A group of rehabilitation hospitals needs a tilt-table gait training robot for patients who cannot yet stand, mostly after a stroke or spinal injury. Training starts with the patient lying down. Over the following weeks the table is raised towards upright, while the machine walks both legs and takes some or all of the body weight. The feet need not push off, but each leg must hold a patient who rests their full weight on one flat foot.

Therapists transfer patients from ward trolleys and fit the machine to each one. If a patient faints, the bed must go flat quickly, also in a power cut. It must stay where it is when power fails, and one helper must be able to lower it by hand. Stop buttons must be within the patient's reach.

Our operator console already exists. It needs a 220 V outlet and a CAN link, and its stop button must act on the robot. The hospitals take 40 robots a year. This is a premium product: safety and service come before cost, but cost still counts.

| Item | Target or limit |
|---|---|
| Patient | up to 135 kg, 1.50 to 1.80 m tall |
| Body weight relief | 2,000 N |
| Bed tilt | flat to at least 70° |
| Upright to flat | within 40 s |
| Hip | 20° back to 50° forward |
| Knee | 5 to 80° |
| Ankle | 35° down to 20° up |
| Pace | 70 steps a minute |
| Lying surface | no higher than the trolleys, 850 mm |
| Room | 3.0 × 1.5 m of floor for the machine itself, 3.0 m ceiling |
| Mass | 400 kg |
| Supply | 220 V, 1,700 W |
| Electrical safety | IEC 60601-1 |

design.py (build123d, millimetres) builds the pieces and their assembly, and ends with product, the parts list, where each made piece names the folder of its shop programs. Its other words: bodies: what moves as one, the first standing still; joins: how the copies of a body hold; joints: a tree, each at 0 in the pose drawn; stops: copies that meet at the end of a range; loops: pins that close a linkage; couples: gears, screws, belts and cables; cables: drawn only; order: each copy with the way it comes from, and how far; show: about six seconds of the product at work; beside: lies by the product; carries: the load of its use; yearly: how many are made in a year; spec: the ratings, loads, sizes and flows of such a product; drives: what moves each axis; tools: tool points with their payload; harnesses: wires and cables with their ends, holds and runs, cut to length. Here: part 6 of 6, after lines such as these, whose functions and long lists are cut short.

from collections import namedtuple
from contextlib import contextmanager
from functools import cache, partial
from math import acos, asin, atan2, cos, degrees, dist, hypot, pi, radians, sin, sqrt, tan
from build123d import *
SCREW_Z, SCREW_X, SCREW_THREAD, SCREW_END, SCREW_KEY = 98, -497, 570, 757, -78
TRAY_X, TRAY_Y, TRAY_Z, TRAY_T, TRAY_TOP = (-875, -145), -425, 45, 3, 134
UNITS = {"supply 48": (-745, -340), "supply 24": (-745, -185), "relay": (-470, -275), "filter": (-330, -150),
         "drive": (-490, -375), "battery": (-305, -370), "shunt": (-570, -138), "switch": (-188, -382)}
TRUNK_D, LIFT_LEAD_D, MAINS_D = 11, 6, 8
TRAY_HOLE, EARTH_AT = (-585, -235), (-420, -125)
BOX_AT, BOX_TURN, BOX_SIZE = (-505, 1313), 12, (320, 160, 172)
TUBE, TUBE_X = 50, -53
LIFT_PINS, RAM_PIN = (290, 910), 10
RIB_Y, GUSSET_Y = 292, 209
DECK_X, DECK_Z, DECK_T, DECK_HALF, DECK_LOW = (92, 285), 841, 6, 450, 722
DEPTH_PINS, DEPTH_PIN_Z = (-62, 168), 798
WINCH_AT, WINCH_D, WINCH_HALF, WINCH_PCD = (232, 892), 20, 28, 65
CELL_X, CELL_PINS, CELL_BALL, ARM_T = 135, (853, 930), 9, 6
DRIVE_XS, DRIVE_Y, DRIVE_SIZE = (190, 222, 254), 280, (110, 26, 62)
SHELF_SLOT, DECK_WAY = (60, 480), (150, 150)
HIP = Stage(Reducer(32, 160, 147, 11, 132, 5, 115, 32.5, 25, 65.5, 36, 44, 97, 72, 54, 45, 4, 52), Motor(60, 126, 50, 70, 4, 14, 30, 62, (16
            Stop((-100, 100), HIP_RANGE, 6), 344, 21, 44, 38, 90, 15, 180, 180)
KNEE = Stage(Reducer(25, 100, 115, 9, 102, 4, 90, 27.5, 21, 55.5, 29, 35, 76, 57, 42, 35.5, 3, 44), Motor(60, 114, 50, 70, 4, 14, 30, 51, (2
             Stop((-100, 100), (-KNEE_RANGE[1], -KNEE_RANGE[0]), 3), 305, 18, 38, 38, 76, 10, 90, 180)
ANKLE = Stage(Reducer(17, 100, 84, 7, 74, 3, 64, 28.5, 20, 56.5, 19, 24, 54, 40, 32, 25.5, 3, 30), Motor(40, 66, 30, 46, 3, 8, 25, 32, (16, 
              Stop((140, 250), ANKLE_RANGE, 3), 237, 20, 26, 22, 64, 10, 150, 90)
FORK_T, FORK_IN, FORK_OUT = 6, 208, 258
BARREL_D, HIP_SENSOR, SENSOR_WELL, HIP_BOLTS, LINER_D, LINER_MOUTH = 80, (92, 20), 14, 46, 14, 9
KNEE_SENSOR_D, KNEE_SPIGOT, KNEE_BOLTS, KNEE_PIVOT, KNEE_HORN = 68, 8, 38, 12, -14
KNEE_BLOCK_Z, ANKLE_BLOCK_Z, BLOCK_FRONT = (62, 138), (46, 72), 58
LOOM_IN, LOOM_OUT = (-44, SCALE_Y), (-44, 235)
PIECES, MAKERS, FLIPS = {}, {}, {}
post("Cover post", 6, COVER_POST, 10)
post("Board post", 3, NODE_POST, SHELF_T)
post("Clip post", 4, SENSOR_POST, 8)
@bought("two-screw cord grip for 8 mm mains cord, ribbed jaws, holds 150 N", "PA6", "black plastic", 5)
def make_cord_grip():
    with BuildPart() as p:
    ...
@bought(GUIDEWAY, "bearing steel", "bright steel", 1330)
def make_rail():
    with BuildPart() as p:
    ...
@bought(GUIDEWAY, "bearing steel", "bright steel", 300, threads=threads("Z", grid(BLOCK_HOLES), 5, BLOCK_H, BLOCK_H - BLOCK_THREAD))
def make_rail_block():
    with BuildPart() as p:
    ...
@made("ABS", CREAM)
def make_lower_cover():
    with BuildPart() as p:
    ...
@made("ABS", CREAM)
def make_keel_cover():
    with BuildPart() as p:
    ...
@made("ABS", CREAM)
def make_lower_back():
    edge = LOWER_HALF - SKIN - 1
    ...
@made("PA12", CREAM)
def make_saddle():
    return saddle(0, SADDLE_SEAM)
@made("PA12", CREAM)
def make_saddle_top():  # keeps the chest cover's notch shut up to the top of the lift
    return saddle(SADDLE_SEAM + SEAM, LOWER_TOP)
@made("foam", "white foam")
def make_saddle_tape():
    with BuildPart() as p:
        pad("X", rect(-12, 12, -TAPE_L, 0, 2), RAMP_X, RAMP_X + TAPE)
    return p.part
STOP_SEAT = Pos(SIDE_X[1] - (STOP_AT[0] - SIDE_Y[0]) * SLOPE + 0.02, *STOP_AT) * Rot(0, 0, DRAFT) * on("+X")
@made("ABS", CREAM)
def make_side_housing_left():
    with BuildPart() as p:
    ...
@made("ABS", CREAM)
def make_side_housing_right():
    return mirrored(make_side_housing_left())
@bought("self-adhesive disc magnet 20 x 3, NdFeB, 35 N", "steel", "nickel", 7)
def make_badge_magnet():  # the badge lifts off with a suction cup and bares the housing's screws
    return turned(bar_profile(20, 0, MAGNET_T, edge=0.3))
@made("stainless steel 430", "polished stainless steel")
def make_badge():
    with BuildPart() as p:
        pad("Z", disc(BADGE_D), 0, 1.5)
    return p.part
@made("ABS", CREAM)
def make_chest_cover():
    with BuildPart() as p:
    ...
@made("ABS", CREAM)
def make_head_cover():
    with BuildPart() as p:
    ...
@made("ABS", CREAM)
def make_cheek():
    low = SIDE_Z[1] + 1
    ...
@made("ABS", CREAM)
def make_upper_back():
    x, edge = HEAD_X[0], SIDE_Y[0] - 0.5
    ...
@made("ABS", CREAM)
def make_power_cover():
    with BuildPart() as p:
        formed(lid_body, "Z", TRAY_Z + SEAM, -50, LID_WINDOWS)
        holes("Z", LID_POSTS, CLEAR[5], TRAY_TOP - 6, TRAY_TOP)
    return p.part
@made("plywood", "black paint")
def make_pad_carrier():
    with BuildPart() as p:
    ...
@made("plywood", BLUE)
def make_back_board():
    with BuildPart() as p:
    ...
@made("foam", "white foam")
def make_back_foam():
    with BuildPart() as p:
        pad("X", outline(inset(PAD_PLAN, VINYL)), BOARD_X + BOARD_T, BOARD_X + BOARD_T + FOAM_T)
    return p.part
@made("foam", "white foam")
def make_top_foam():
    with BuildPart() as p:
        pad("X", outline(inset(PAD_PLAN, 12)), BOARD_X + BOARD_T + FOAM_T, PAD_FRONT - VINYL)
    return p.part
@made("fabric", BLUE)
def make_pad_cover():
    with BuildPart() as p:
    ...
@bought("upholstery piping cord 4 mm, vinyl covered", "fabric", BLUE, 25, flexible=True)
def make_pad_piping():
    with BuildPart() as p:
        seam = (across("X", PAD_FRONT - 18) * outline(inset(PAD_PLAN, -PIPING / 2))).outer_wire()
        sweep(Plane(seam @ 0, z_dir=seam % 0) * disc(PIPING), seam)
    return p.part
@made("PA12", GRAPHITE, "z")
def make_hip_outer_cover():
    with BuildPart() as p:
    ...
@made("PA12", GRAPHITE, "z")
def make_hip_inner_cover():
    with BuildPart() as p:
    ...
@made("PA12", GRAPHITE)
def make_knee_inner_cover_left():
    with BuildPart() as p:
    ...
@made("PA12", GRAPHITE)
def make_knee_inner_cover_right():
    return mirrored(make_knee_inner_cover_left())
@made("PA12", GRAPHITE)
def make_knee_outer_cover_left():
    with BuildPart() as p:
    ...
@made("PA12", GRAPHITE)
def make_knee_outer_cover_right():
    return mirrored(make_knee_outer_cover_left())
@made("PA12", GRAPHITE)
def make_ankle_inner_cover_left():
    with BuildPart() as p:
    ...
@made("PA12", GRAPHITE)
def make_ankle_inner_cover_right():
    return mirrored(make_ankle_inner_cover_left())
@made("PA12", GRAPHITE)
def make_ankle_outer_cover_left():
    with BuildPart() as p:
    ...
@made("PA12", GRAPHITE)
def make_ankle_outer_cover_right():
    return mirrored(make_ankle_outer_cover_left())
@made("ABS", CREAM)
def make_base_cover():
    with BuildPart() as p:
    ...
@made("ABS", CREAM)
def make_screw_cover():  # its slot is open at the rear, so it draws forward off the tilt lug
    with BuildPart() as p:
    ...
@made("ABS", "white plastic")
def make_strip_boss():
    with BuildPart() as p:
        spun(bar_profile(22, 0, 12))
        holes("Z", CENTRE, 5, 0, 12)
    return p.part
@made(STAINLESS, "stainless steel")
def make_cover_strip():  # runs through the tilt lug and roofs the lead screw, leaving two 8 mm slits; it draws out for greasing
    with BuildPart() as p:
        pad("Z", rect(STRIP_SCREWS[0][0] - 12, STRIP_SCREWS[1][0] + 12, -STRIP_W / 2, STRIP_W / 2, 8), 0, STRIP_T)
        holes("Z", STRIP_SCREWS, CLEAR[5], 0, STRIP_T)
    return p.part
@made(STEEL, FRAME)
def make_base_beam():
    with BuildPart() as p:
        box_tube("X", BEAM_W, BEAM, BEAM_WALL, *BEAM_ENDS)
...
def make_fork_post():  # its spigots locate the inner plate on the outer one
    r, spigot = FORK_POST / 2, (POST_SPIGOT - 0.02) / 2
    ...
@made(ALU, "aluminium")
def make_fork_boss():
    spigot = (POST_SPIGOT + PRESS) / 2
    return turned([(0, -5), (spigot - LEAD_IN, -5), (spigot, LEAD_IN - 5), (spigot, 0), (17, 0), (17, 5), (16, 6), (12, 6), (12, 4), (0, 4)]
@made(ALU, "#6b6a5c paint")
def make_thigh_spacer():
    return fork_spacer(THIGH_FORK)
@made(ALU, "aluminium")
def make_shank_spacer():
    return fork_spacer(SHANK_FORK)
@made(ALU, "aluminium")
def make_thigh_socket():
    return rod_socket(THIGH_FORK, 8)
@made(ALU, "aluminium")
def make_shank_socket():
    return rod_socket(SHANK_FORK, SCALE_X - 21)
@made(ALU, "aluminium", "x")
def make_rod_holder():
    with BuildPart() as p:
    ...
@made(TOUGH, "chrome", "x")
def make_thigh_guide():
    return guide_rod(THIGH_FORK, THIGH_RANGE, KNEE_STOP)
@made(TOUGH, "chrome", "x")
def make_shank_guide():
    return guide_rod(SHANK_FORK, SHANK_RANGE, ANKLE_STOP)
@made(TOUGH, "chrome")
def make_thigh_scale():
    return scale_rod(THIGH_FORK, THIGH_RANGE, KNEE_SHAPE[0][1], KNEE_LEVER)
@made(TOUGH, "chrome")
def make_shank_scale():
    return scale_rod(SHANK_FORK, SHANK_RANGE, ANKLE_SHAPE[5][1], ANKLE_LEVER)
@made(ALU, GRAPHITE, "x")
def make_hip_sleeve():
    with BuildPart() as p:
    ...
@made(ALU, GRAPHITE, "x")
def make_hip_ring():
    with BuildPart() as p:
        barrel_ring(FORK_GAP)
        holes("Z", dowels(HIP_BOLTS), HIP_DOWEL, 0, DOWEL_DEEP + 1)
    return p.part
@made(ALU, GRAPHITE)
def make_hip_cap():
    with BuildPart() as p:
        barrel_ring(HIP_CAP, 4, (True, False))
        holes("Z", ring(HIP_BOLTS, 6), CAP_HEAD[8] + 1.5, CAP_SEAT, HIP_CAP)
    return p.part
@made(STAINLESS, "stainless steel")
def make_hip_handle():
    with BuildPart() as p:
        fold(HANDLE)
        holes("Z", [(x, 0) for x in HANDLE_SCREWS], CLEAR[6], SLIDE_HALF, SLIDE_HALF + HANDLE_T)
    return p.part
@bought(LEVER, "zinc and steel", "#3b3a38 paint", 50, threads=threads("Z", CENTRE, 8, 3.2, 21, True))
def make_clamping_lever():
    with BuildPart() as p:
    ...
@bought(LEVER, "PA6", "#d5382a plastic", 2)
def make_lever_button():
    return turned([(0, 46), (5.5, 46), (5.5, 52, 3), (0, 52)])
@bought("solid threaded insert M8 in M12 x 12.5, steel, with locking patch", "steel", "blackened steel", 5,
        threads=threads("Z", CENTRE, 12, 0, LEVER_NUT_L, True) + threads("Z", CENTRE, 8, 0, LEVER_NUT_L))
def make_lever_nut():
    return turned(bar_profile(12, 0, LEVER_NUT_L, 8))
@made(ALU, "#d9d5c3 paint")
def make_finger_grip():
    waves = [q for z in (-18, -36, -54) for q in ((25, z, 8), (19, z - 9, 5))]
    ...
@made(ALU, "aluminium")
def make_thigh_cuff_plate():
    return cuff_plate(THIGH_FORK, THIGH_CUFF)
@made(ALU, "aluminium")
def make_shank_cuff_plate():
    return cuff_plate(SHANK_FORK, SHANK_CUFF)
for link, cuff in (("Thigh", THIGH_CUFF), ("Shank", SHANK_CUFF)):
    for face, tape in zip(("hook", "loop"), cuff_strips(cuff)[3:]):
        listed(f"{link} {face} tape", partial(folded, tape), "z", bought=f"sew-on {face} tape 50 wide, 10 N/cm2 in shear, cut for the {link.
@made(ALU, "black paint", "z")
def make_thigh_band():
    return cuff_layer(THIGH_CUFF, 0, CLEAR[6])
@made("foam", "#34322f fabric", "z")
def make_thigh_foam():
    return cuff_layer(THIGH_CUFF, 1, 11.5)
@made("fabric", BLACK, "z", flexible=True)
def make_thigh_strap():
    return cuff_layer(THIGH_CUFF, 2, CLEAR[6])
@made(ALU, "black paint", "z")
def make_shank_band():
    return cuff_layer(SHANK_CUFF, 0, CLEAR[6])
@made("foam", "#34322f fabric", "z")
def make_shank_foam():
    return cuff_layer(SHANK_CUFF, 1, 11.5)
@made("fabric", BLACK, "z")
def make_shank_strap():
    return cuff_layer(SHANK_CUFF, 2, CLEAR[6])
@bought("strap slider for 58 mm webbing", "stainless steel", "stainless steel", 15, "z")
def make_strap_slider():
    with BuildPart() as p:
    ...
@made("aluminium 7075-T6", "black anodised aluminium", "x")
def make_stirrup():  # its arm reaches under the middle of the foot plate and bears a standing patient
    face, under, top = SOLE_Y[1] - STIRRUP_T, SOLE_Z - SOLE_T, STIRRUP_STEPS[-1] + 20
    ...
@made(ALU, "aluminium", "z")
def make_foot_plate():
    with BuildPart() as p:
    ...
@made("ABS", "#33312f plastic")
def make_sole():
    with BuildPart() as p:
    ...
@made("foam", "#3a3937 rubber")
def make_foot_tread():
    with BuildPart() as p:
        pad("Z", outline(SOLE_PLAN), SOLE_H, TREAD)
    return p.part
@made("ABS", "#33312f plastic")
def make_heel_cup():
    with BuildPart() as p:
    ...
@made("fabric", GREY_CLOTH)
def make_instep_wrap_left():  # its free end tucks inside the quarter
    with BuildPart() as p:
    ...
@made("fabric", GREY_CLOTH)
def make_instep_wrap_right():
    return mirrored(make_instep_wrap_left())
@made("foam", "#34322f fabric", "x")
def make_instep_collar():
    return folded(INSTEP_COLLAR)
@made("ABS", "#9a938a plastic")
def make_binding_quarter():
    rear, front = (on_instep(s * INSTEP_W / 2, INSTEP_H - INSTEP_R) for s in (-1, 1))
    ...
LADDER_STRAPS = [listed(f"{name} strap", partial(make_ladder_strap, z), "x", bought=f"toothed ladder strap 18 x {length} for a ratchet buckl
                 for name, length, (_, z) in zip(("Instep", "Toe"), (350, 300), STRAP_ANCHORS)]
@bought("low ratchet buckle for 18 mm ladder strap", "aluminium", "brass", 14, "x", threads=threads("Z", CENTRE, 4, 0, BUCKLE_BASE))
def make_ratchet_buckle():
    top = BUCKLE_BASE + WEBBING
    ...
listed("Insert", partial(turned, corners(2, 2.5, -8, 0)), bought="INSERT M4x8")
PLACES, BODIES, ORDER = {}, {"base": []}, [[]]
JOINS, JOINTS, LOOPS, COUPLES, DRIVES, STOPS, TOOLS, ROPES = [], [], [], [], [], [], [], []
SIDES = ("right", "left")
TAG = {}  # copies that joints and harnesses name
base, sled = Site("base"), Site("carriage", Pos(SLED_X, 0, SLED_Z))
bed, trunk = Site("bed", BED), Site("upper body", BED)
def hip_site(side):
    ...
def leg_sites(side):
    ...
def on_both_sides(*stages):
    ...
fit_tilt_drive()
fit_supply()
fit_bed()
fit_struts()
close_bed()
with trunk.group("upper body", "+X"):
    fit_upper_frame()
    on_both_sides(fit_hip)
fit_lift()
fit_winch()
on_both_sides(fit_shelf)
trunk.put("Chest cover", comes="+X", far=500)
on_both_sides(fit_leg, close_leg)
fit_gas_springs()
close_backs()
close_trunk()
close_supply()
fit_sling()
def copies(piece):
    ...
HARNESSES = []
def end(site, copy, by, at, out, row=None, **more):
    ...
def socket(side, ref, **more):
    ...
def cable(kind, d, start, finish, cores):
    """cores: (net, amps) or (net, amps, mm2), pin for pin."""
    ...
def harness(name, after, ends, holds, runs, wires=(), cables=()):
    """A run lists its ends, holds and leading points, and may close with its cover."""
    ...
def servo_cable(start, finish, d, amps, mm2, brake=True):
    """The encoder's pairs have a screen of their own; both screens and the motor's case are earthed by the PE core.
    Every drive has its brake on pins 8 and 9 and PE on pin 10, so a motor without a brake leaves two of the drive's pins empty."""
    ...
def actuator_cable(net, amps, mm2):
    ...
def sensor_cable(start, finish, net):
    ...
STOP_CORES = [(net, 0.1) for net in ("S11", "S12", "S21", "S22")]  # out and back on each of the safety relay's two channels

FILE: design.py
def bus_cable(start, finish):
    feed, back = ("+48V", 9, 1.3), ("GND", 8.5, 1.3)
    return cable("14x0.25 robot cable, twisted pairs", TRUNK_D, start, finish,
                 [feed, feed, ("CANH", 0.1), ("+24V_L", 0.3), ("+24V", 7, 1.3), *STOP_CORES[:2], back, back, ("CANL", 0.1), ("PE", 0, 1.3), back, *STOP_CORES[2:]])


def drive_wires(start, finish, amps, power="+48V", brake="+24V"):
    """Fused 12 A and 3 A where they start."""
    pins = [(power, "AWG16 silicone red", amps), ("CANH", "AWG24 silicone yellow", 0.1), (brake, "AWG24 silicone orange", 0.5),
            ("GND", "AWG16 silicone black", amps), ("CANL", "AWG24 silicone green", 0.1), ("PE", "AWG16 silicone green-yellow", 0)]
    return [[net, f"{start}.{k + 1}", f"{finish}.{k + 1}", wire, load] for k, (net, wire, load) in enumerate(pins)]


THREADED, SLEEVED = {"fitted_in_place": True}, {"cover": "sleeve"}
HEAVY_CONTACTS = {"amps": 13}  # Mini-Fit Plus HCS
SERVO_AMPS = {400: 9.8, 100: 2.5}  # from the 48 V rail, by rated watts


def wire_base():
    def terminals(unit, x, y, z, out, by="screw", **more):
        return end(base, TAG[unit], by, (UNITS[unit][0] + x, UNITS[unit][1] + y, TRAY_Z + z), out, "+X" if out == "+Y" else "+Y", **({"pitch": 8} if by == "screw" else {}), **more)

    box, floor = base.at(Pos(*BOX_AT, 0) * Rot(0, 0, BOX_TURN)), 4.5
    plugs = [end(box, "Transformer-1", "heavy-duty", (BOX_SIZE[0] / 2 + 124, y, 54), "+X", drawn=plug) for y, plug in zip((-32, 32), TAG["plugs"])]
    mains = [("L", 8), ("N", 8), ("PE", 0)]
    harness("Supply cord", None, {"primary": end(box, "Transformer-1", "lead", (3 - BOX_SIZE[0] / 2, 0, 54), "-X"), "wall": {"by": "open", "at": box.spot(-600, 0, floor), "out": box.way("+X")}}, {},
            [["primary", "wall"]], cables=[cable("3x1.5 rubber cable 300 V", MAINS_D, "wall", "primary", [("L", 9.5), ("N", 9.5), ("PE", 0)])])
    harness("Mains cord", TAG["plugs"][1], {"plug": plugs[0], "filter": terminals("filter", 35, 0, 12, "+X")}, {"grip": TAG["cord grip"]},
            [["plug", [0, 1370, floor], [170, 1200, floor], [170, 20, floor], [20, -150, floor], "grip", "filter"]], cables=[cable("3x1 rubber cable 300 V", MAINS_D, "plug", "filter", mains)])
    harness("Console cord", None, {"plug": plugs[1], "console": {"by": "open", "at": [330, 1440, floor], "out": [-1, 0, 0]}}, {},
            [["plug", "console"]], cables=[cable("3x1 rubber cable 300 V", MAINS_D, "plug", "console", mains)])
    harness("Console lead", TAG["tray done"], {"relay": terminals("relay", 40, 40, 42, "+X", "Micro-Fit 2x5"), "console": {"by": "open", "at": [200, -240, floor], "out": [-1, 0, 0]}},
            {"grip": TAG["console clip"]}, [["relay", "grip", "console"]],
            cables=[cable("9x0.25 screened cable, twisted pairs", TRAY_CABLES["console"], "relay", "console", [(net, 0.1) for net in ("CANH", "CANL", "+24V_L", "GND")] + STOP_CORES + [("PE", 0)])])
    ends = {"filter": terminals("filter", -35, 0, 20, "-X"), "s48": terminals("supply 48", 101.5, 40, 28, "+X"), "relay": terminals("relay", 10, 45, 55, "+Z"),
            "switch": terminals("switch", 5, 26, 38, "+Y"), "earth": end(base, TAG["earth"], "ring M4", (*EARTH_AT, TRAY_Z), "-X", "+Z")}
    wires = [[net, start, finish, f"1 mm2 flex {colour}", amps] for k, ((net, amps), colour) in enumerate(zip(mains, ("brown", "blue")), 1)
             for start, finish in ((f"filter.{k}", f"switch.{k}"), (f"switch.{k + 2}", f"s48.{k}"))]
    harness("Mains wiring", TAG["earth"], ends, {"fork": {"at": [-490, -172, TRAY_Z + 18], "along": [1, 0, 0]}},
            [["filter", "fork", SLEEVED], ["earth", "fork"], ["fork", [-560, -230, TRAY_Z + 60], "s48", SLEEVED], ["fork", "relay"],
             ["fork", [-400, -195, TRAY_Z + 55], [-220, -240, TRAY_Z + 55], "switch", SLEEVED]],
            wires + [["PE", start, finish, "1 mm2 flex green-yellow"] for start, finish in (("filter.3", "s48.3"), ("filter.3", "earth.1"), ("earth.1", "relay.1"))])
    for name, start, finish, gauge, rails in (("48 V feed", ("supply 48", 101.5, 8, 12, "+X"), ("relay", -40, -35, 12, "-X"), "10 mm2", [("+48V", 32)]),
                                              ("24 V feed", ("supply 24", 107.5, -25, 18, "+X"), ("relay", -40, 36, 40, "-X"), "AWG12", [("+24V", 14), ("+48V", 8)]),
                                              ("Battery lead", ("battery", 30, -22, 60, "+Z"), ("switch", -15, -12, 50, "+Z"), "AWG14", [("+48V", 15)]),
                                              ("Battery feed", ("switch", 5, 26, 14, "+Y"), ("relay", 40, -26, 42, "+X"), "AWG14", [("+48V", 15)]),
                                              ("Shunt lead", ("shunt", 40, 0, 40, "+Z"), ("relay", -25, 35, 55, "+Z"), "AWG16", [("+48V", 6)])):
        cores = [(net, colour, amps) for rail, amps in rails for net, colour in ((rail, "red" if rail == "+48V" else "orange"), ("GND", "black"))]
        harness(name, TAG["earth"], {"a": terminals(*start), "b": terminals(*finish)}, {}, [["a", "b"]],
                [[net, f"a.{k + 1}", f"b.{k + 1}", f"{gauge} silicone {colour}", amps] for k, (net, colour, amps) in enumerate(cores)])
    harness("Tilt drive feed", TAG["earth"], {"a": terminals("relay", 40, -42, 16, "+X", "Mini-Fit 2x3", **HEAVY_CONTACTS), "b": terminals("drive", 55, 0, 16, "+X", "Mini-Fit 2x3", **HEAVY_CONTACTS)}, {},
            [["a", "b", {"cover": "twisted"}]], drive_wires("a", "b", SERVO_AMPS[400]))
    harness("Tilt motor cable", TAG["tray done"], {"drive": terminals("drive", -55, 0, 52, "-X", "Mini-Fit 2x5"), "tilt": end(base, "Tilt motor-1", "lead", (-770, 0, SCREW_Z - 30), "-Z")}, {},
            [["tilt", [-740, -50, 16], [-610, -170, 16], [*TRAY_HOLE, TRAY_Z], [-605, -330, 100], "drive"]], cables=[servo_cable("drive", "tilt", 8, 9, 1.3, brake=False)])
    for side, y, bow in zip(SIDES, (-10, 30), (-25, 20)):
        half = trunk.at(side=side)
        harness(f"Trunk {side}", TAG["shelf done", side], {"relay": terminals("relay", 40, y, 16, "+X", "Mini-Fit 2x7", keyed="the two sockets are wired alike"), "node": socket(side, "J1", **THREADED)},
                {"tray": TAG[f"{side} clip"], "exit": TAG["trunk exit", side], "tail": TAG["tail clip", side], "spine": TAG["spine clip", side], "shelf": TAG["trunk", side],
                 "tie": {"tie": "Lift actuator-1", "at": half.spot(TUBE_X + 21, 13, 560), "along": half.way("+Z")}},
                [["relay", "tray", [0, bow - 290, 60], [20, bow - 260, 130], [-120, bow - 170, 200], "exit", "tail", half.spot(-17, 10, 240), "tie", half.spot(-24, 30, 720), half.spot(-21, 95, 775), "spine",
                  half.spot(-25, 185, 450), half.spot(-38, 313, 385), half.spot(-35, 465, 510), "shelf", half.spot(-28, 466, 910), half.spot(25, 440, 932), "node"]],
                cables=[bus_cable("relay", "node")])


def wire_side(side):
    half, done = trunk.at(side=side), TAG["shelf done", side]
    hip = hip_site(side)
    thigh, knee, shank, ankle, _ = leg_sites(side)
    outlets, leads = {}, {}
    for joint, s, x, drive, ref, watts in zip(("hip", "knee", "ankle"), (HIP, KNEE, ANKLE), DRIVE_XS, TAG["drives", side], ("J3", "J4", "J5"), (400, 400, 100)):
        face, (case, motor) = DRIVE_Y + DRIVE_SIZE[0] / 2, TAG[f"{joint} {side}"]
        inlet = end(half, drive, "Mini-Fit 2x3", (x, face, SHELF_Z + 16), "+Y", "+X", keyed="by length", **HEAVY_CONTACTS)
        harness(f"{joint.capitalize()} drive feed {side}", done, {"a": socket(side, ref, keyed="the three sockets are wired and fused alike", **HEAVY_CONTACTS), "b": inlet}, {},
                [["a", "b", {"cover": "twisted"}]], drive_wires("a", "b", SERVO_AMPS[watts], f"+48V_{ref}", "+24V_B"))
        outlets[joint] = end(half, drive, "Mini-Fit 2x5", (x, face, SHELF_Z + 52), "+Y", "+X", keyed="coloured housing", **THREADED)
        top = s.motor.side / 2 + s.motor.box_size[1]
        leads[joint] = {"hip": end(case, motor, "lead", (top, 0, -s.motor.box), "+X"),
                        "knee": end(case, motor, "Mini-Fit 2x5", (top - 5, 8, -s.motor.box), "+Y", "+Z"),
                        "ankle": end(case, motor, "Micro-Fit 2x4", (top, 0, -s.motor.box), "+X", "+Y")}[joint]
    harness(f"Hip motor cable {side}", done, {"drive": outlets["hip"], "hip": leads["hip"]}, {"plate": TAG["hip grommet", side], "shelf": TAG["hip", side]},
            [["hip", "plate", half.spot(225, 480, 570), half.spot(160, 505, 700), "shelf", "drive"]], cables=[servo_cable("drive", "hip", 8, 9, 1.3)])
    harness(f"Hip sensor lead {side}", done, {"node": socket(side, "J9", keyed="coloured housing", **THREADED), "sensor": end(thigh, TAG["hip sensor", side], "lead", (0, BARREL_END + HIP_SENSOR[1] - SENSOR_WELL, 0), "+Y")},
            {"front": TAG["sensor clips", side][0], "rear": TAG["sensor clips", side][1], "shelf": TAG["sensor", side]},
            [["sensor", hip.spot(-3, 400, 0), "front", "rear", half.spot(228, 470, 600), half.spot(130, 480, 690), "shelf", "node"]], cables=[sensor_cable("node", "sensor", "SENSE1")])
    pair = partial(end, shank, TAG["Shank plate", side], "PicoBlade 3", (20, FORK_IN + FORK_T + 2.6, -68), row="+X")
    harness(f"Knee sensor tail {side}", TAG["Shank plate", side],
            {"sensor": end(shank, TAG["knee sensor", side], "lead", (0, FORK_OUT - KNEE_SPIGOT, 0), "-Y"), "plug": pair("+Z")}, {}, [["sensor", "plug"]], cables=[sensor_cable("plug", "sensor", "SENSE2")])
    ends = {"knee drive": outlets["knee"], "ankle drive": outlets["ankle"], "node": socket(side, "J10", keyed="coloured housing", **THREADED), "knee": leads["knee"], "ankle": leads["ankle"],
            "sensor": pair("-Z", mates=f"Knee sensor tail {side}.plug")}
    holds = {"shelf": TAG["loom", side], "rear": TAG["hip clips", side][1], "front": TAG["hip clips", side][0], "inlet": TAG["knee in", side],
             "tie": {"tie": TAG["Shank plate", side], "at": shank.spot(-20, FORK_IN + FORK_T + 3.6, -75), "along": shank.way("+Z")}}
    down = knee.spot(*LOOM_OUT, KNEE_BLOCK_Z[0])
    harness(f"Leg loom {side}", TAG["knee in", side]["by"], ends, holds,
            [["knee drive", "shelf"], ["ankle drive", "shelf"], ["node", "shelf"],
             ["shelf", half.spot(215, 490, 710), half.spot(238, 420, 670), "rear", "front", hip.spot(92, 345, 35), thigh.spot(55, 325, -130), "inlet", {"cover": "spiral"}],
             ["inlet", "knee"], ["inlet", down, shank.spot(-14, 222, -20), "tie", shank.spot(-55, 224, -150), shank.spot(-68, 225, -235), "ankle"], ["tie", shank.spot(0, 220, -115), "sensor"]],
            cables=[servo_cable("knee drive", "knee", 8, 9, 1.3), servo_cable("ankle drive", "ankle", 5, 2.5, 0.25, brake=False), sensor_cable("node", "sensor", "SENSE2")])
    window, well = half.spot(110, GUSSET_Y, 895), half.spot(*SHELF_SLOT, DECK_Z)
    harness(f"Width motor lead {side}", done, {"node": socket(side, "J8", **THREADED), "motor": end(half, TAG["stepper", side], "lead", (SLIDE_AT[0], 192, SLIDE_AT[1] + 21), "+Z")},
            {"deck": TAG["deck grommet", side]}, [["motor", half.spot(185, 140, 720), "deck", window, "node"]],
            cables=[cable("8x0.25 robot cable, twisted pairs", 6, "node", "motor", [(net, 1.5) for net in ("1B", "1A", "2A", "2B")] + [(net, 0.05) for net in ("+3V3", "GND", "WIDTH_CLK", "WIDTH_DATA")])])
    harness(f"Leg lift lead {side}", done, {"node": socket(side, "J6", keyed="coloured housing"), "motor": end(half, TAG["ram", side], "lead", (DEPTH_PINS[0] + 41, DEPTH_Y + 59, DEPTH_PIN_Z), "+Y")}, {},
            [["motor", well, "node"]], cables=[actuator_cable("RAM", 2, 0.75)])
    harness(f"Stop lead {side}", done, {"node": socket(side, "J12"), "button": end(half.at(STOP_SEAT), TAG["stop", side], "JST XH 4", (0, 0, 0), "-Z", "+X")}, {},
            [["button", half.spot(270, 515, 760), half.spot(100, 515, 790), well, "node"]], cables=[cable("4x0.25 cable", 4.5, "node", "button", STOP_CORES)])
    hoist = [actuator_cable("AUX", 3.3, 0.75)]
    if side == "right":
        harness("Winch lead", done, {"node": socket(side, "J7", keyed="coloured housing"), "motor": end(half, "Winch motor-1", "lead", (90, 28, WINCH_AT[1] + 18), "+Y")}, {},
                [["motor", half.spot(90, GUSSET_Y, 905), "node"]], cables=hoist)
    else:
        harness("Lift lead", done, {"node": socket(side, "J7", keyed="coloured housing", **THREADED), "motor": end(half, "Lift actuator-1", "lead", (TUBE_X, 68, LIFT_PINS[0] + 41), "+Y")},
                {"spine": TAG["lift clip"], "shelf": TAG["lift", side]}, [["motor", half.spot(-50, 110, 450), half.spot(5, 100, 720), half.spot(0, 145, 785), "spine",
                 half.spot(-15, 205, 500), half.spot(-8, 313, 442), half.spot(-8, 440, 550), "shelf", "node"]], cables=hoist)
        harness("Load cell lead", done, {"node": socket(side, "J11", keyed="coloured housing"), "cell": end(half, "Load cell-1", "lead", (CELL_X, CELL_Y + 9.5, sum(CELL_PINS) / 2), "+Y")}, {},
                [["cell", half.spot(90, GUSSET_Y, 895), "node"]], cables=[sensor_cable("node", "cell", "SENSE3")])


wire_base()
on_both_sides(wire_side)

if __name__ == "__main__":
    assembly = Compound(children=[
        *copies("Rear beam"),  # Rear beam
        *copies("Base beam"),  # Base beam
        *copies("Front beam"),  # Front beam
        *copies("Rail pad"),  # Rail pad
        *copies("Outrigger"),  # Outrigger
        *copies("Foot block"),  # Foot block
        *copies("Castor plate"),  # Castor plate
        *copies("Strut lug"),  # Strut lug
        *copies("Spring lug"),  # Spring lug
        *copies("Levelling foot"),  # Levelling foot
        *copies("Foot nut"),  # Foot nut
        *copies("Castor fork"),  # Castor fork
        *copies("Castor wheel"),  # Castor wheel
        *copies("Cap screw M8x12"),  # Cap screw M8x12
        *copies("Rail"),  # Rail
        *copies("Rail block"),  # Rail block
        *copies("Cap screw M5x16"),  # Cap screw M5x16
        *copies("Thrust block"),  # Thrust block
        *copies("Bearing cup"),  # Bearing cup
        *copies("Bearing cone"),  # Bearing cone
        *copies("Lead screw"),  # Lead screw
        *copies("Lead nut"),  # Lead nut
        *copies("Safety nut"),  # Safety nut
        *copies("Shaft nut"),  # Shaft nut
        *copies("Screw key"),  # Screw key
        *copies("Coupling"),  # Coupling
        *copies("Cap screw M6x20"),  # Cap screw M6x20
        *copies("Nut housing"),  # Nut housing
        *copies("Cap screw M8x25"),  # Cap screw M8x25
        *copies("Washer 10x18x2"),  # Washer 10x18x2
        *copies("Cap screw M10x40"),  # Cap screw M10x40
        *copies("Motor bracket"),  # Motor bracket
        *copies("Tilt motor"),  # Tilt motor
        *copies("Tilt motor shaft"),  # Tilt motor shaft
        *copies("Cap screw M5x22"),  # Cap screw M5x22
        *copies("Cap screw M6x30"),  # Cap screw M6x30
        *copies("Carriage plate"),  # Carriage plate
        *copies("Grooved pin 12x30"),  # Grooved pin 12x30
        *copies("Tilt lug"),  # Tilt lug
        *copies("Cap screw M12x30"),  # Cap screw M12x30
        *copies("Bush 20x15"),  # Bush 20x15
        *copies("Cap screw M10x25"),  # Cap screw M10x25
        *copies("Carriage stop"),  # Carriage stop
        *copies("Roller post"),  # Roller post
        *copies("Cover post"),  # Cover post
        *copies("Washer 6x12x3"),  # Washer 6x12x3
        *copies("Power tray"),  # Power tray
        *copies("Clinch nut M4"),  # Clinch nut M4
        *copies("Oval grommet 88"),  # Oval grommet 88
        *copies("Drive supply"),  # Drive supply
        *copies("Button screw M4x8"),  # Button screw M4x8
        *copies("Logic supply"),  # Logic supply
        *copies("Safety relay"),  # Safety relay
        *copies("Mains filter"),  # Mains filter
        *copies("Servo drive"),  # Servo drive
        *copies("Battery"),  # Battery
        *copies("Shunt regulator"),  # Shunt regulator
        *copies("Main switch"),  # Main switch
        *copies("Switch knob"),  # Switch knob
        *copies("Standoff M5x85"),  # Standoff M5x85
        *copies("Button screw M5x10"),  # Button screw M5x10
        *copies("Cable clip 11"),  # Cable clip 11
        *copies("Cable clip 7"),  # Cable clip 7
        *copies("Cord grip"),  # Cord grip
        *copies("Button screw M4x20"),  # Button screw M4x20
        *copies("Cross tube"),  # Cross tube
        *copies("Spine tube"),  # Spine tube
        *copies("Tail plate"),  # Tail plate
        *copies("End plate"),  # End plate
        *copies("Spring horn"),  # Spring horn
        *copies("Lift foot"),  # Lift foot
        *copies("Spine tie"),  # Spine tie
        *copies("Tail pin"),  # Tail pin
        *copies("Washer 5x28x2"),  # Washer 5x28x2
        *copies("Cable clip 6"),  # Cable clip 6
        *copies("Side bar right"),  # Side bar right
        *copies("Grooved pin 10x24"),  # Grooved pin 10x24
        *copies("Strut tube"),  # Strut tube
        *copies("Strut eye"),  # Strut eye
        *copies("Bush 12x25"),  # Bush 12x25
        *copies("Foot pin"),  # Foot pin
        *copies("Washer 5x20x2"),  # Washer 5x20x2
        *copies("Bar pin"),  # Bar pin
        *copies("Side bar left"),  # Side bar left
        *copies("Lower cover"),  # Lower cover
        *copies("Cover boss"),  # Cover boss
        *copies("Saddle tape"),  # Saddle tape
        *copies("Saddle"),  # Saddle
        *copies("Saddle top"),  # Saddle top
        *copies("Grommet 11x4"),  # Grommet 11x4
        *copies("Washer 5x10x7"),  # Washer 5x10x7
        *copies("Button screw M5x20"),  # Button screw M5x20
        *copies("Bar guard"),  # Bar guard
        *copies("Back plate"),  # Back plate
        *copies("Side rib"),  # Side rib
        *copies("Gantry boss"),  # Gantry boss
        *copies("Lift horn"),  # Lift horn
        *copies("Gusset"),  # Gusset
        *copies("Deck"),  # Deck
        *copies("Seat rib"),  # Seat rib
        *copies("Seat plate"),  # Seat plate
        *copies("Cell lug"),  # Cell lug
        *copies("Bush 20x10"),  # Bush 20x10
        *copies("Hip plate"),  # Hip plate
        *copies("Hip reducer"),  # Hip reducer
        *copies("Hip output"),  # Hip output
        *copies("Hip input"),  # Hip input
        *copies("Cap screw M5x20"),  # Cap screw M5x20
        *copies("Hip stop"),  # Hip stop
        *copies("Cap screw M5x40"),  # Cap screw M5x40
        *copies("Hip motor"),  # Hip motor
        *copies("Hip rotor"),  # Hip rotor
        *copies("Cap screw M4x12"),  # Cap screw M4x12
        *copies("Hip wheel"),  # Hip wheel
        *copies("Cap screw M4x16"),  # Cap screw M4x16
        *copies("Hip pulley"),  # Hip pulley
        *copies("Set screw M4x8"),  # Set screw M4x8
        *copies("Hip belt"),  # Hip belt
        *copies("Hip pilot"),  # Hip pilot
        *copies("Hip cam"),  # Hip cam
        *copies("Hip sensor"),  # Hip sensor
        *copies("Cable liner"),  # Cable liner
        *copies("Grommet 8x12"),  # Grommet 8x12
        *copies("Clip post"),  # Clip post
        *copies("Cable clip 3"),  # Cable clip 3
        *copies("Hip inner cover"),  # Hip inner cover
        *copies("Cap screw M4x50"),  # Cap screw M4x50
        *copies("Hip slide"),  # Hip slide
        *copies("Bush 25x25"),  # Bush 25x25
        *copies("Width nut"),  # Width nut
        *copies("Cap screw M3x10"),  # Cap screw M3x10
        *copies("Hip handle"),  # Hip handle
        *copies("Button screw M6x20"),  # Button screw M6x20
        *copies("Width shaft"),  # Width shaft
        *copies("Slide hanger"),  # Slide hanger
        *copies("Bush 20x25"),  # Bush 20x25
        *copies("Width motor"),  # Width motor
        *copies("Width screw"),  # Width screw
        *copies("Cap screw M3x25"),  # Cap screw M3x25
        *copies("Set screw M8x12"),  # Set screw M8x12
        *copies("Slide yoke"),  # Slide yoke
        *copies("Cap screw M6x16"),  # Cap screw M6x16
        *copies("Leg lift shaft"),  # Leg lift shaft
        *copies("End washer"),  # End washer
        *copies("Countersunk screw M6x20"),  # Countersunk screw M6x20
        *copies("Leg lift actuator"),  # Leg lift actuator
        *copies("Leg lift rod"),  # Leg lift rod
        *copies("Shoulder screw 10x20"),  # Shoulder screw 10x20
        *copies("Button screw M5x12"),  # Button screw M5x12
        *copies("Lift actuator"),  # Lift actuator
        *copies("Lift rod"),  # Lift rod
        *copies("Actuator pin"),  # Actuator pin
        *copies("Washer 5x18x2"),  # Washer 5x18x2
        *copies("Winch motor"),  # Winch motor
        *copies("Winch hub"),  # Winch hub
        *copies("Torque arm"),  # Torque arm
        *copies("Button screw M6x16"),  # Button screw M6x16
        *copies("Winch drum"),  # Winch drum
        *copies("Winch shaft"),  # Winch shaft
        *copies("Grooved pin 6x32"),  # Grooved pin 6x32
        *copies("Load cell"),  # Load cell
        *copies("Grommet 6x6"),  # Grommet 6x6
        *copies("Shelf right"),  # Shelf right
        *copies("Clinch nut M5"),  # Clinch nut M5
        *copies("Oval grommet 58"),  # Oval grommet 58
        *copies("Board post"),  # Board post
        *copies("Node board"),  # Node board
        *copies("Button screw M3x6"),  # Button screw M3x6
        *copies("Grommet 14x3"),  # Grommet 14x3
        *copies("Grommet 8x3"),  # Grommet 8x3
        *copies("Grommet 3x3"),  # Grommet 3x3
        *copies("Grommet 11x3"),  # Grommet 11x3
        *copies("Grommet 6x3"),  # Grommet 6x3
        *copies("Housing brace"),  # Housing brace
        *copies("Button screw M5x8"),  # Button screw M5x8
        *copies("Shelf left"),  # Shelf left
        *copies("Chest cover"),  # Chest cover
        *copies("Thigh outer plate"),  # Thigh outer plate
        *copies("Hip ring"),  # Hip ring
        *copies("Thigh spacer"),  # Thigh spacer
        *copies("Fork post"),  # Fork post
        *copies("Button screw M5x16"),  # Button screw M5x16
        *copies("Thigh socket"),  # Thigh socket
        *copies("Button screw M5x45"),  # Button screw M5x45
        *copies("Button screw M5x35"),  # Button screw M5x35
        *copies("Thigh inner plate"),  # Thigh inner plate
        *copies("Rod holder"),  # Rod holder
        *copies("Cap screw M5x25"),  # Cap screw M5x25
        *copies("Thigh guide"),  # Thigh guide
        *copies("Set screw M5x10"),  # Set screw M5x10
        *copies("Thigh scale"),  # Thigh scale
        *copies("Hip sleeve"),  # Hip sleeve
        *copies("Grooved pin 8x60"),  # Grooved pin 8x60
        *copies("Hip cap"),  # Hip cap
        *copies("Cap screw M8x110"),  # Cap screw M8x110
        *copies("Knee plate"),  # Knee plate
        *copies("Knee reducer"),  # Knee reducer
        *copies("Knee output"),  # Knee output
        *copies("Knee input"),  # Knee input
        *copies("Cap screw M4x18"),  # Cap screw M4x18
        *copies("Knee stop"),  # Knee stop
        *copies("Cap screw M4x28"),  # Cap screw M4x28
        *copies("Knee motor"),  # Knee motor
        *copies("Knee rotor"),  # Knee rotor
        *copies("Knee wheel"),  # Knee wheel
        *copies("Cap screw M3x12"),  # Cap screw M3x12
        *copies("Knee pulley"),  # Knee pulley
        *copies("Knee belt"),  # Knee belt
        *copies("Knee pilot"),  # Knee pilot
        *copies("Knee cam"),  # Knee cam
        *copies("Knee sensor"),  # Knee sensor
        *copies("Cap screw M4x20"),  # Cap screw M4x20
        *copies("Grooved pin 6x16"),  # Grooved pin 6x16
        *copies("Shank outer plate"),  # Shank outer plate
        *copies("Shank spacer"),  # Shank spacer
        *copies("Shank socket"),  # Shank socket
        *copies("Shank inner plate"),  # Shank inner plate
        *copies("Fork boss"),  # Fork boss
        *copies("Shank guide"),  # Shank guide
        *copies("Shank scale"),  # Shank scale
        *copies("Knee block right"),  # Knee block right
        *copies("Bush 12x10"),  # Bush 12x10
        *copies("Shoulder screw 12x12"),  # Shoulder screw 12x12
        *copies("Lever nut"),  # Lever nut
        *copies("Knee inner cover right"),  # Knee inner cover right
        *copies("Countersunk screw M4x10"),  # Countersunk screw M4x10
        *copies("Ankle plate right"),  # Ankle plate right
        *copies("Ankle reducer"),  # Ankle reducer
        *copies("Ankle output"),  # Ankle output
        *copies("Ankle input"),  # Ankle input
        *copies("Cap screw M3x16"),  # Cap screw M3x16
        *copies("Ankle stop"),  # Ankle stop
        *copies("Cap screw M3x30"),  # Cap screw M3x30
        *copies("Ankle motor"),  # Ankle motor
        *copies("Ankle rotor"),  # Ankle rotor
        *copies("Ankle wheel"),  # Ankle wheel
        *copies("Ankle pulley"),  # Ankle pulley
        *copies("Ankle belt"),  # Ankle belt
        *copies("Ankle pilot"),  # Ankle pilot
        *copies("Ankle cam"),  # Ankle cam
        *copies("Ankle hub"),  # Ankle hub
        *copies("Ankle block right"),  # Ankle block right
        *copies("Ankle inner cover right"),  # Ankle inner cover right
        *copies("Insert"),  # Insert
        *copies("Button screw M4x10"),  # Button screw M4x10
        *copies("Knee block left"),  # Knee block left
        *copies("Knee inner cover left"),  # Knee inner cover left
        *copies("Ankle plate left"),  # Ankle plate left
        *copies("Ankle block left"),  # Ankle block left
        *copies("Ankle inner cover left"),  # Ankle inner cover left
        *copies("Hip outer cover"),  # Hip outer cover
        *copies("Cap screw M4x45"),  # Cap screw M4x45
        *copies("Cable clip 14"),  # Cable clip 14
        *copies("Knee outer cover right"),  # Knee outer cover right
        *copies("Cap screw M4x10"),  # Cap screw M4x10
        *copies("Ankle outer cover right"),  # Ankle outer cover right
        *copies("Finger grip"),  # Finger grip
        *copies("Clamping lever"),  # Clamping lever
        *copies("Lever button"),  # Lever button
        *copies("Grooved pin 6x14"),  # Grooved pin 6x14
        *copies("Thigh cuff plate"),  # Thigh cuff plate
        *copies("Thigh strap"),  # Thigh strap
        *copies("Strap slider"),  # Strap slider
        *copies("Thigh hook tape"),  # Thigh hook tape
        *copies("Thigh loop tape"),  # Thigh loop tape
        *copies("Thigh band"),  # Thigh band
        *copies("Button screw M6x14"),  # Button screw M6x14
        *copies("Thigh foam"),  # Thigh foam
        *copies("Shank cuff plate"),  # Shank cuff plate
        *copies("Shank strap"),  # Shank strap
        *copies("Shank hook tape"),  # Shank hook tape
        *copies("Shank loop tape"),  # Shank loop tape
        *copies("Shank band"),  # Shank band
        *copies("Button screw M6x25"),  # Button screw M6x25
        *copies("Shank foam"),  # Shank foam
        *copies("Stirrup"),  # Stirrup
        *copies("Foot plate"),  # Foot plate
        *copies("Sole"),  # Sole
        *copies("Foot tread"),  # Foot tread
        *copies("Heel cup"),  # Heel cup
        *copies("Binding quarter"),  # Binding quarter
        *copies("Ratchet buckle"),  # Ratchet buckle
        *copies("Instep wrap right"),  # Instep wrap right
        *copies("Instep collar"),  # Instep collar
        *copies("Instep strap"),  # Instep strap
        *copies("Toe strap"),  # Toe strap
        *copies("Knee outer cover left"),  # Knee outer cover left
        *copies("Ankle outer cover left"),  # Ankle outer cover left
        *copies("Instep wrap left"),  # Instep wrap left
        *copies("Gas spring tube"),  # Gas spring tube
        *copies("Gas spring rod"),  # Gas spring rod
        *copies("Shoulder screw 10x12"),  # Shoulder screw 10x12
        *copies("Lower back"),  # Lower back
        *copies("Cap screw M5x70"),  # Cap screw M5x70
        *copies("Skid plate"),  # Skid plate
        *copies("Keel cover"),  # Keel cover
        *copies("Washer 5x15x5"),  # Washer 5x15x5
        *copies("Head cover"),  # Head cover
        *copies("Cheek"),  # Cheek
        *copies("Side housing right"),  # Side housing right
        *copies("Stop box"),  # Stop box
        *copies("Stop lid"),  # Stop lid
        *copies("Stop head"),  # Stop head
        *copies("Badge magnet"),  # Badge magnet
        *copies("Badge"),  # Badge
        *copies("Side housing left"),  # Side housing left
        *copies("Pad carrier"),  # Pad carrier
        *copies("Tee nut"),  # Tee nut
        *copies("Back board"),  # Back board
        *copies("Pad post"),  # Pad post
        *copies("Post collar"),  # Post collar
        *copies("Sheave block right"),  # Sheave block right
        *copies("Cap screw M8x20"),  # Cap screw M8x20
        *copies("Sheave"),  # Sheave
        *copies("Sheave pin"),  # Sheave pin
        *copies("Sheave block left"),  # Sheave block left
        *copies("Back foam"),  # Back foam
        *copies("Top foam"),  # Top foam
        *copies("Pad cover"),  # Pad cover
        *copies("Pad piping"),  # Pad piping
        *copies("Base cover"),  # Base cover
        *copies("Strip boss"),  # Strip boss
        *copies("Screw cover"),  # Screw cover
        *copies("Washer 6x18x2"),  # Washer 6x18x2
        *copies("Cap screw M6x12"),  # Cap screw M6x12
        *copies("Cover strip"),  # Cover strip
        *copies("Roller"),  # Roller
        *copies("Roller pin"),  # Roller pin
        *copies("Upper back"),  # Upper back
        *copies("Transformer"),  # Transformer
        *copies("Blue plug"),  # Blue plug
        *copies("Power cover"),  # Power cover
        *copies("Gantry tube"),  # Gantry tube
        *copies("Gantry flange"),  # Gantry flange
        *copies("Sheave lug"),  # Sheave lug
        *copies("Tube plug"),  # Tube plug
        *copies("Button screw M8x20"),  # Button screw M8x20
        *copies("Grooved pin 12x24"),  # Grooved pin 12x24
        *copies("Vest"),  # Vest
        *copies("Buckle"),  # Buckle
        *copies("Buckle button"),  # Buckle button
        *copies("Chest tab"),  # Chest tab
        *copies("Chest strap"),  # Chest strap
        *copies("Cam buckle"),  # Cam buckle
        *copies("Groin tab"),  # Groin tab
        *copies("Groin strap"),  # Groin strap
        *copies("Groin pad"),  # Groin pad
        *copies("Carabiner"),  # Carabiner
        *copies("Shoulder strap"),  # Shoulder strap
        *copies("Strap adjuster"),  # Strap adjuster
        *copies("Hanging strap"),  # Hanging strap
        *copies("Chest pad"),  # Chest pad
    ])

product = {
    "name": "Tilt-table gait training robot",
    "yearly": 40,
    "pieces": PIECES,
    "bodies": BODIES,
    "joins": JOINS,
    "joints": JOINTS,
    "stops": STOPS,
    "loops": LOOPS,
    "couples": COUPLES,
    "drives": DRIVES,
    "tools": TOOLS,
    # The isolating transformer's own supply cord (9.5 A at 2000 VA) runs on to an earthed wall socket.
    # 220 V, 8 A: isolating transformer, mains cord in a cord grip, fused filter, main switch, drive supply. Tray, 0 V, screens and upper frame are earthed from the tray's screw.
    # The main switch opens both poles of the mains and both of the battery.
    # 48 V, 32 A from the drive supply and 15 A more from the battery: contactors, then the tilt drive, the shunt regulator that takes
    # the braking energy, and one trunk a side (held to 18 A by the drives' limits, on two cores and two pins, fused 20 A) to its node board and three servo drives.
    # Each drive's feed (9.8 A at 400 W, AWG16, 13 A contacts) has a 12 A fuse of its own, on the node board or, for the tilt, at the relay; its 24 V wire is fused 3 A there.
    # 24 V, 14.6 A: made from the 48 V ahead of the contactors, so the battery can level the bed in a power cut; fused at the relay.
    # Each trunk carries it twice: switched for brakes and setting motors, unswitched for the board, which makes its 3.3 V, 1 A.
    # Tilt, hips, knees, ankles: one servo drive each; its screened hybrid cable carries phases, earth, encoder and brake (tilt and ankles have none).
    # Node boards: A4988 to the width motor; a DRV8245 (32 A) each to the leg lift and to the winch (right) or the lift (left);
    # each lead brings back its axis's position. Three analogue inputs take hip sensor, knee sensor and load cell. The console is left out.
    # The controller keeps 2 degrees off the hard stops, and ends paying out when the load cell goes slack. It ends the tilt at 70 degrees,
    # where the longest legs hang clear of the base. For pointed toes on an upright bed it raises the lift to 40 mm and stops the toes
    # at 20 degrees down; with a leg fully forward it does not point them.
    # Above 40 mm of lift the feet would come level with the lower cover in the backswing, so the controller holds the lift to that.
    # Both contacts of each stop button, and of the console's, run on cores of their own to the safety relay, where they lie in series in two
    # pulsed channels: an open or a short in either drops both contactors, which cuts every motor and lets the brakes fall in.
    "cables": ROPES,
    "harnesses": HARNESSES,
    "order": ORDER[0],
    "beside": ["Transformer-1", *TAG["plugs"]],
    "carries": [{"on": [TAG["gantry", side] for side in SIDES], "newtons": 2000},  # the sling's rating
                {"on": ["Back board-1"], "newtons": 1350, "way": trunk.way("-X")}],  # a 135 kg patient, lying
    "spec": {"grams": 300000, "volts": 220, "watts": 1700},
    "show": [{"move": {"hip right": 36, "knee right": 36, "ankle right": 8, "hip left": -36, "knee left": -26, "ankle left": -10}, "seconds": 1},
             {"move": {"hip right": 0, "knee right": 0, "ankle right": 0, "hip left": 0, "knee left": 12, "ankle left": 0}, "seconds": 1},
             {"move": {"tilt": 5, "lift": 40, "winch": 120, "leg lift right": 30, "leg lift left": 30, "width right": 20, "width left": 20,
                       "hip right": 42, "knee right": 46, "ankle right": 8, "hip left": -36, "knee left": -30, "ankle left": -10}, "seconds": 1.5},
             {"move": {"hip right": 0, "knee right": -6, "ankle right": 0, "hip left": 6, "knee left": 22, "ankle left": 0}, "seconds": 1},
             {"move": {"tilt": 0, "lift": 0, "winch": 0, "leg lift right": 0, "leg lift left": 0, "width right": 0, "width left": 0, "knee right": 0, "hip left": 0, "knee left": 0}, "seconds": 1.5}],
}
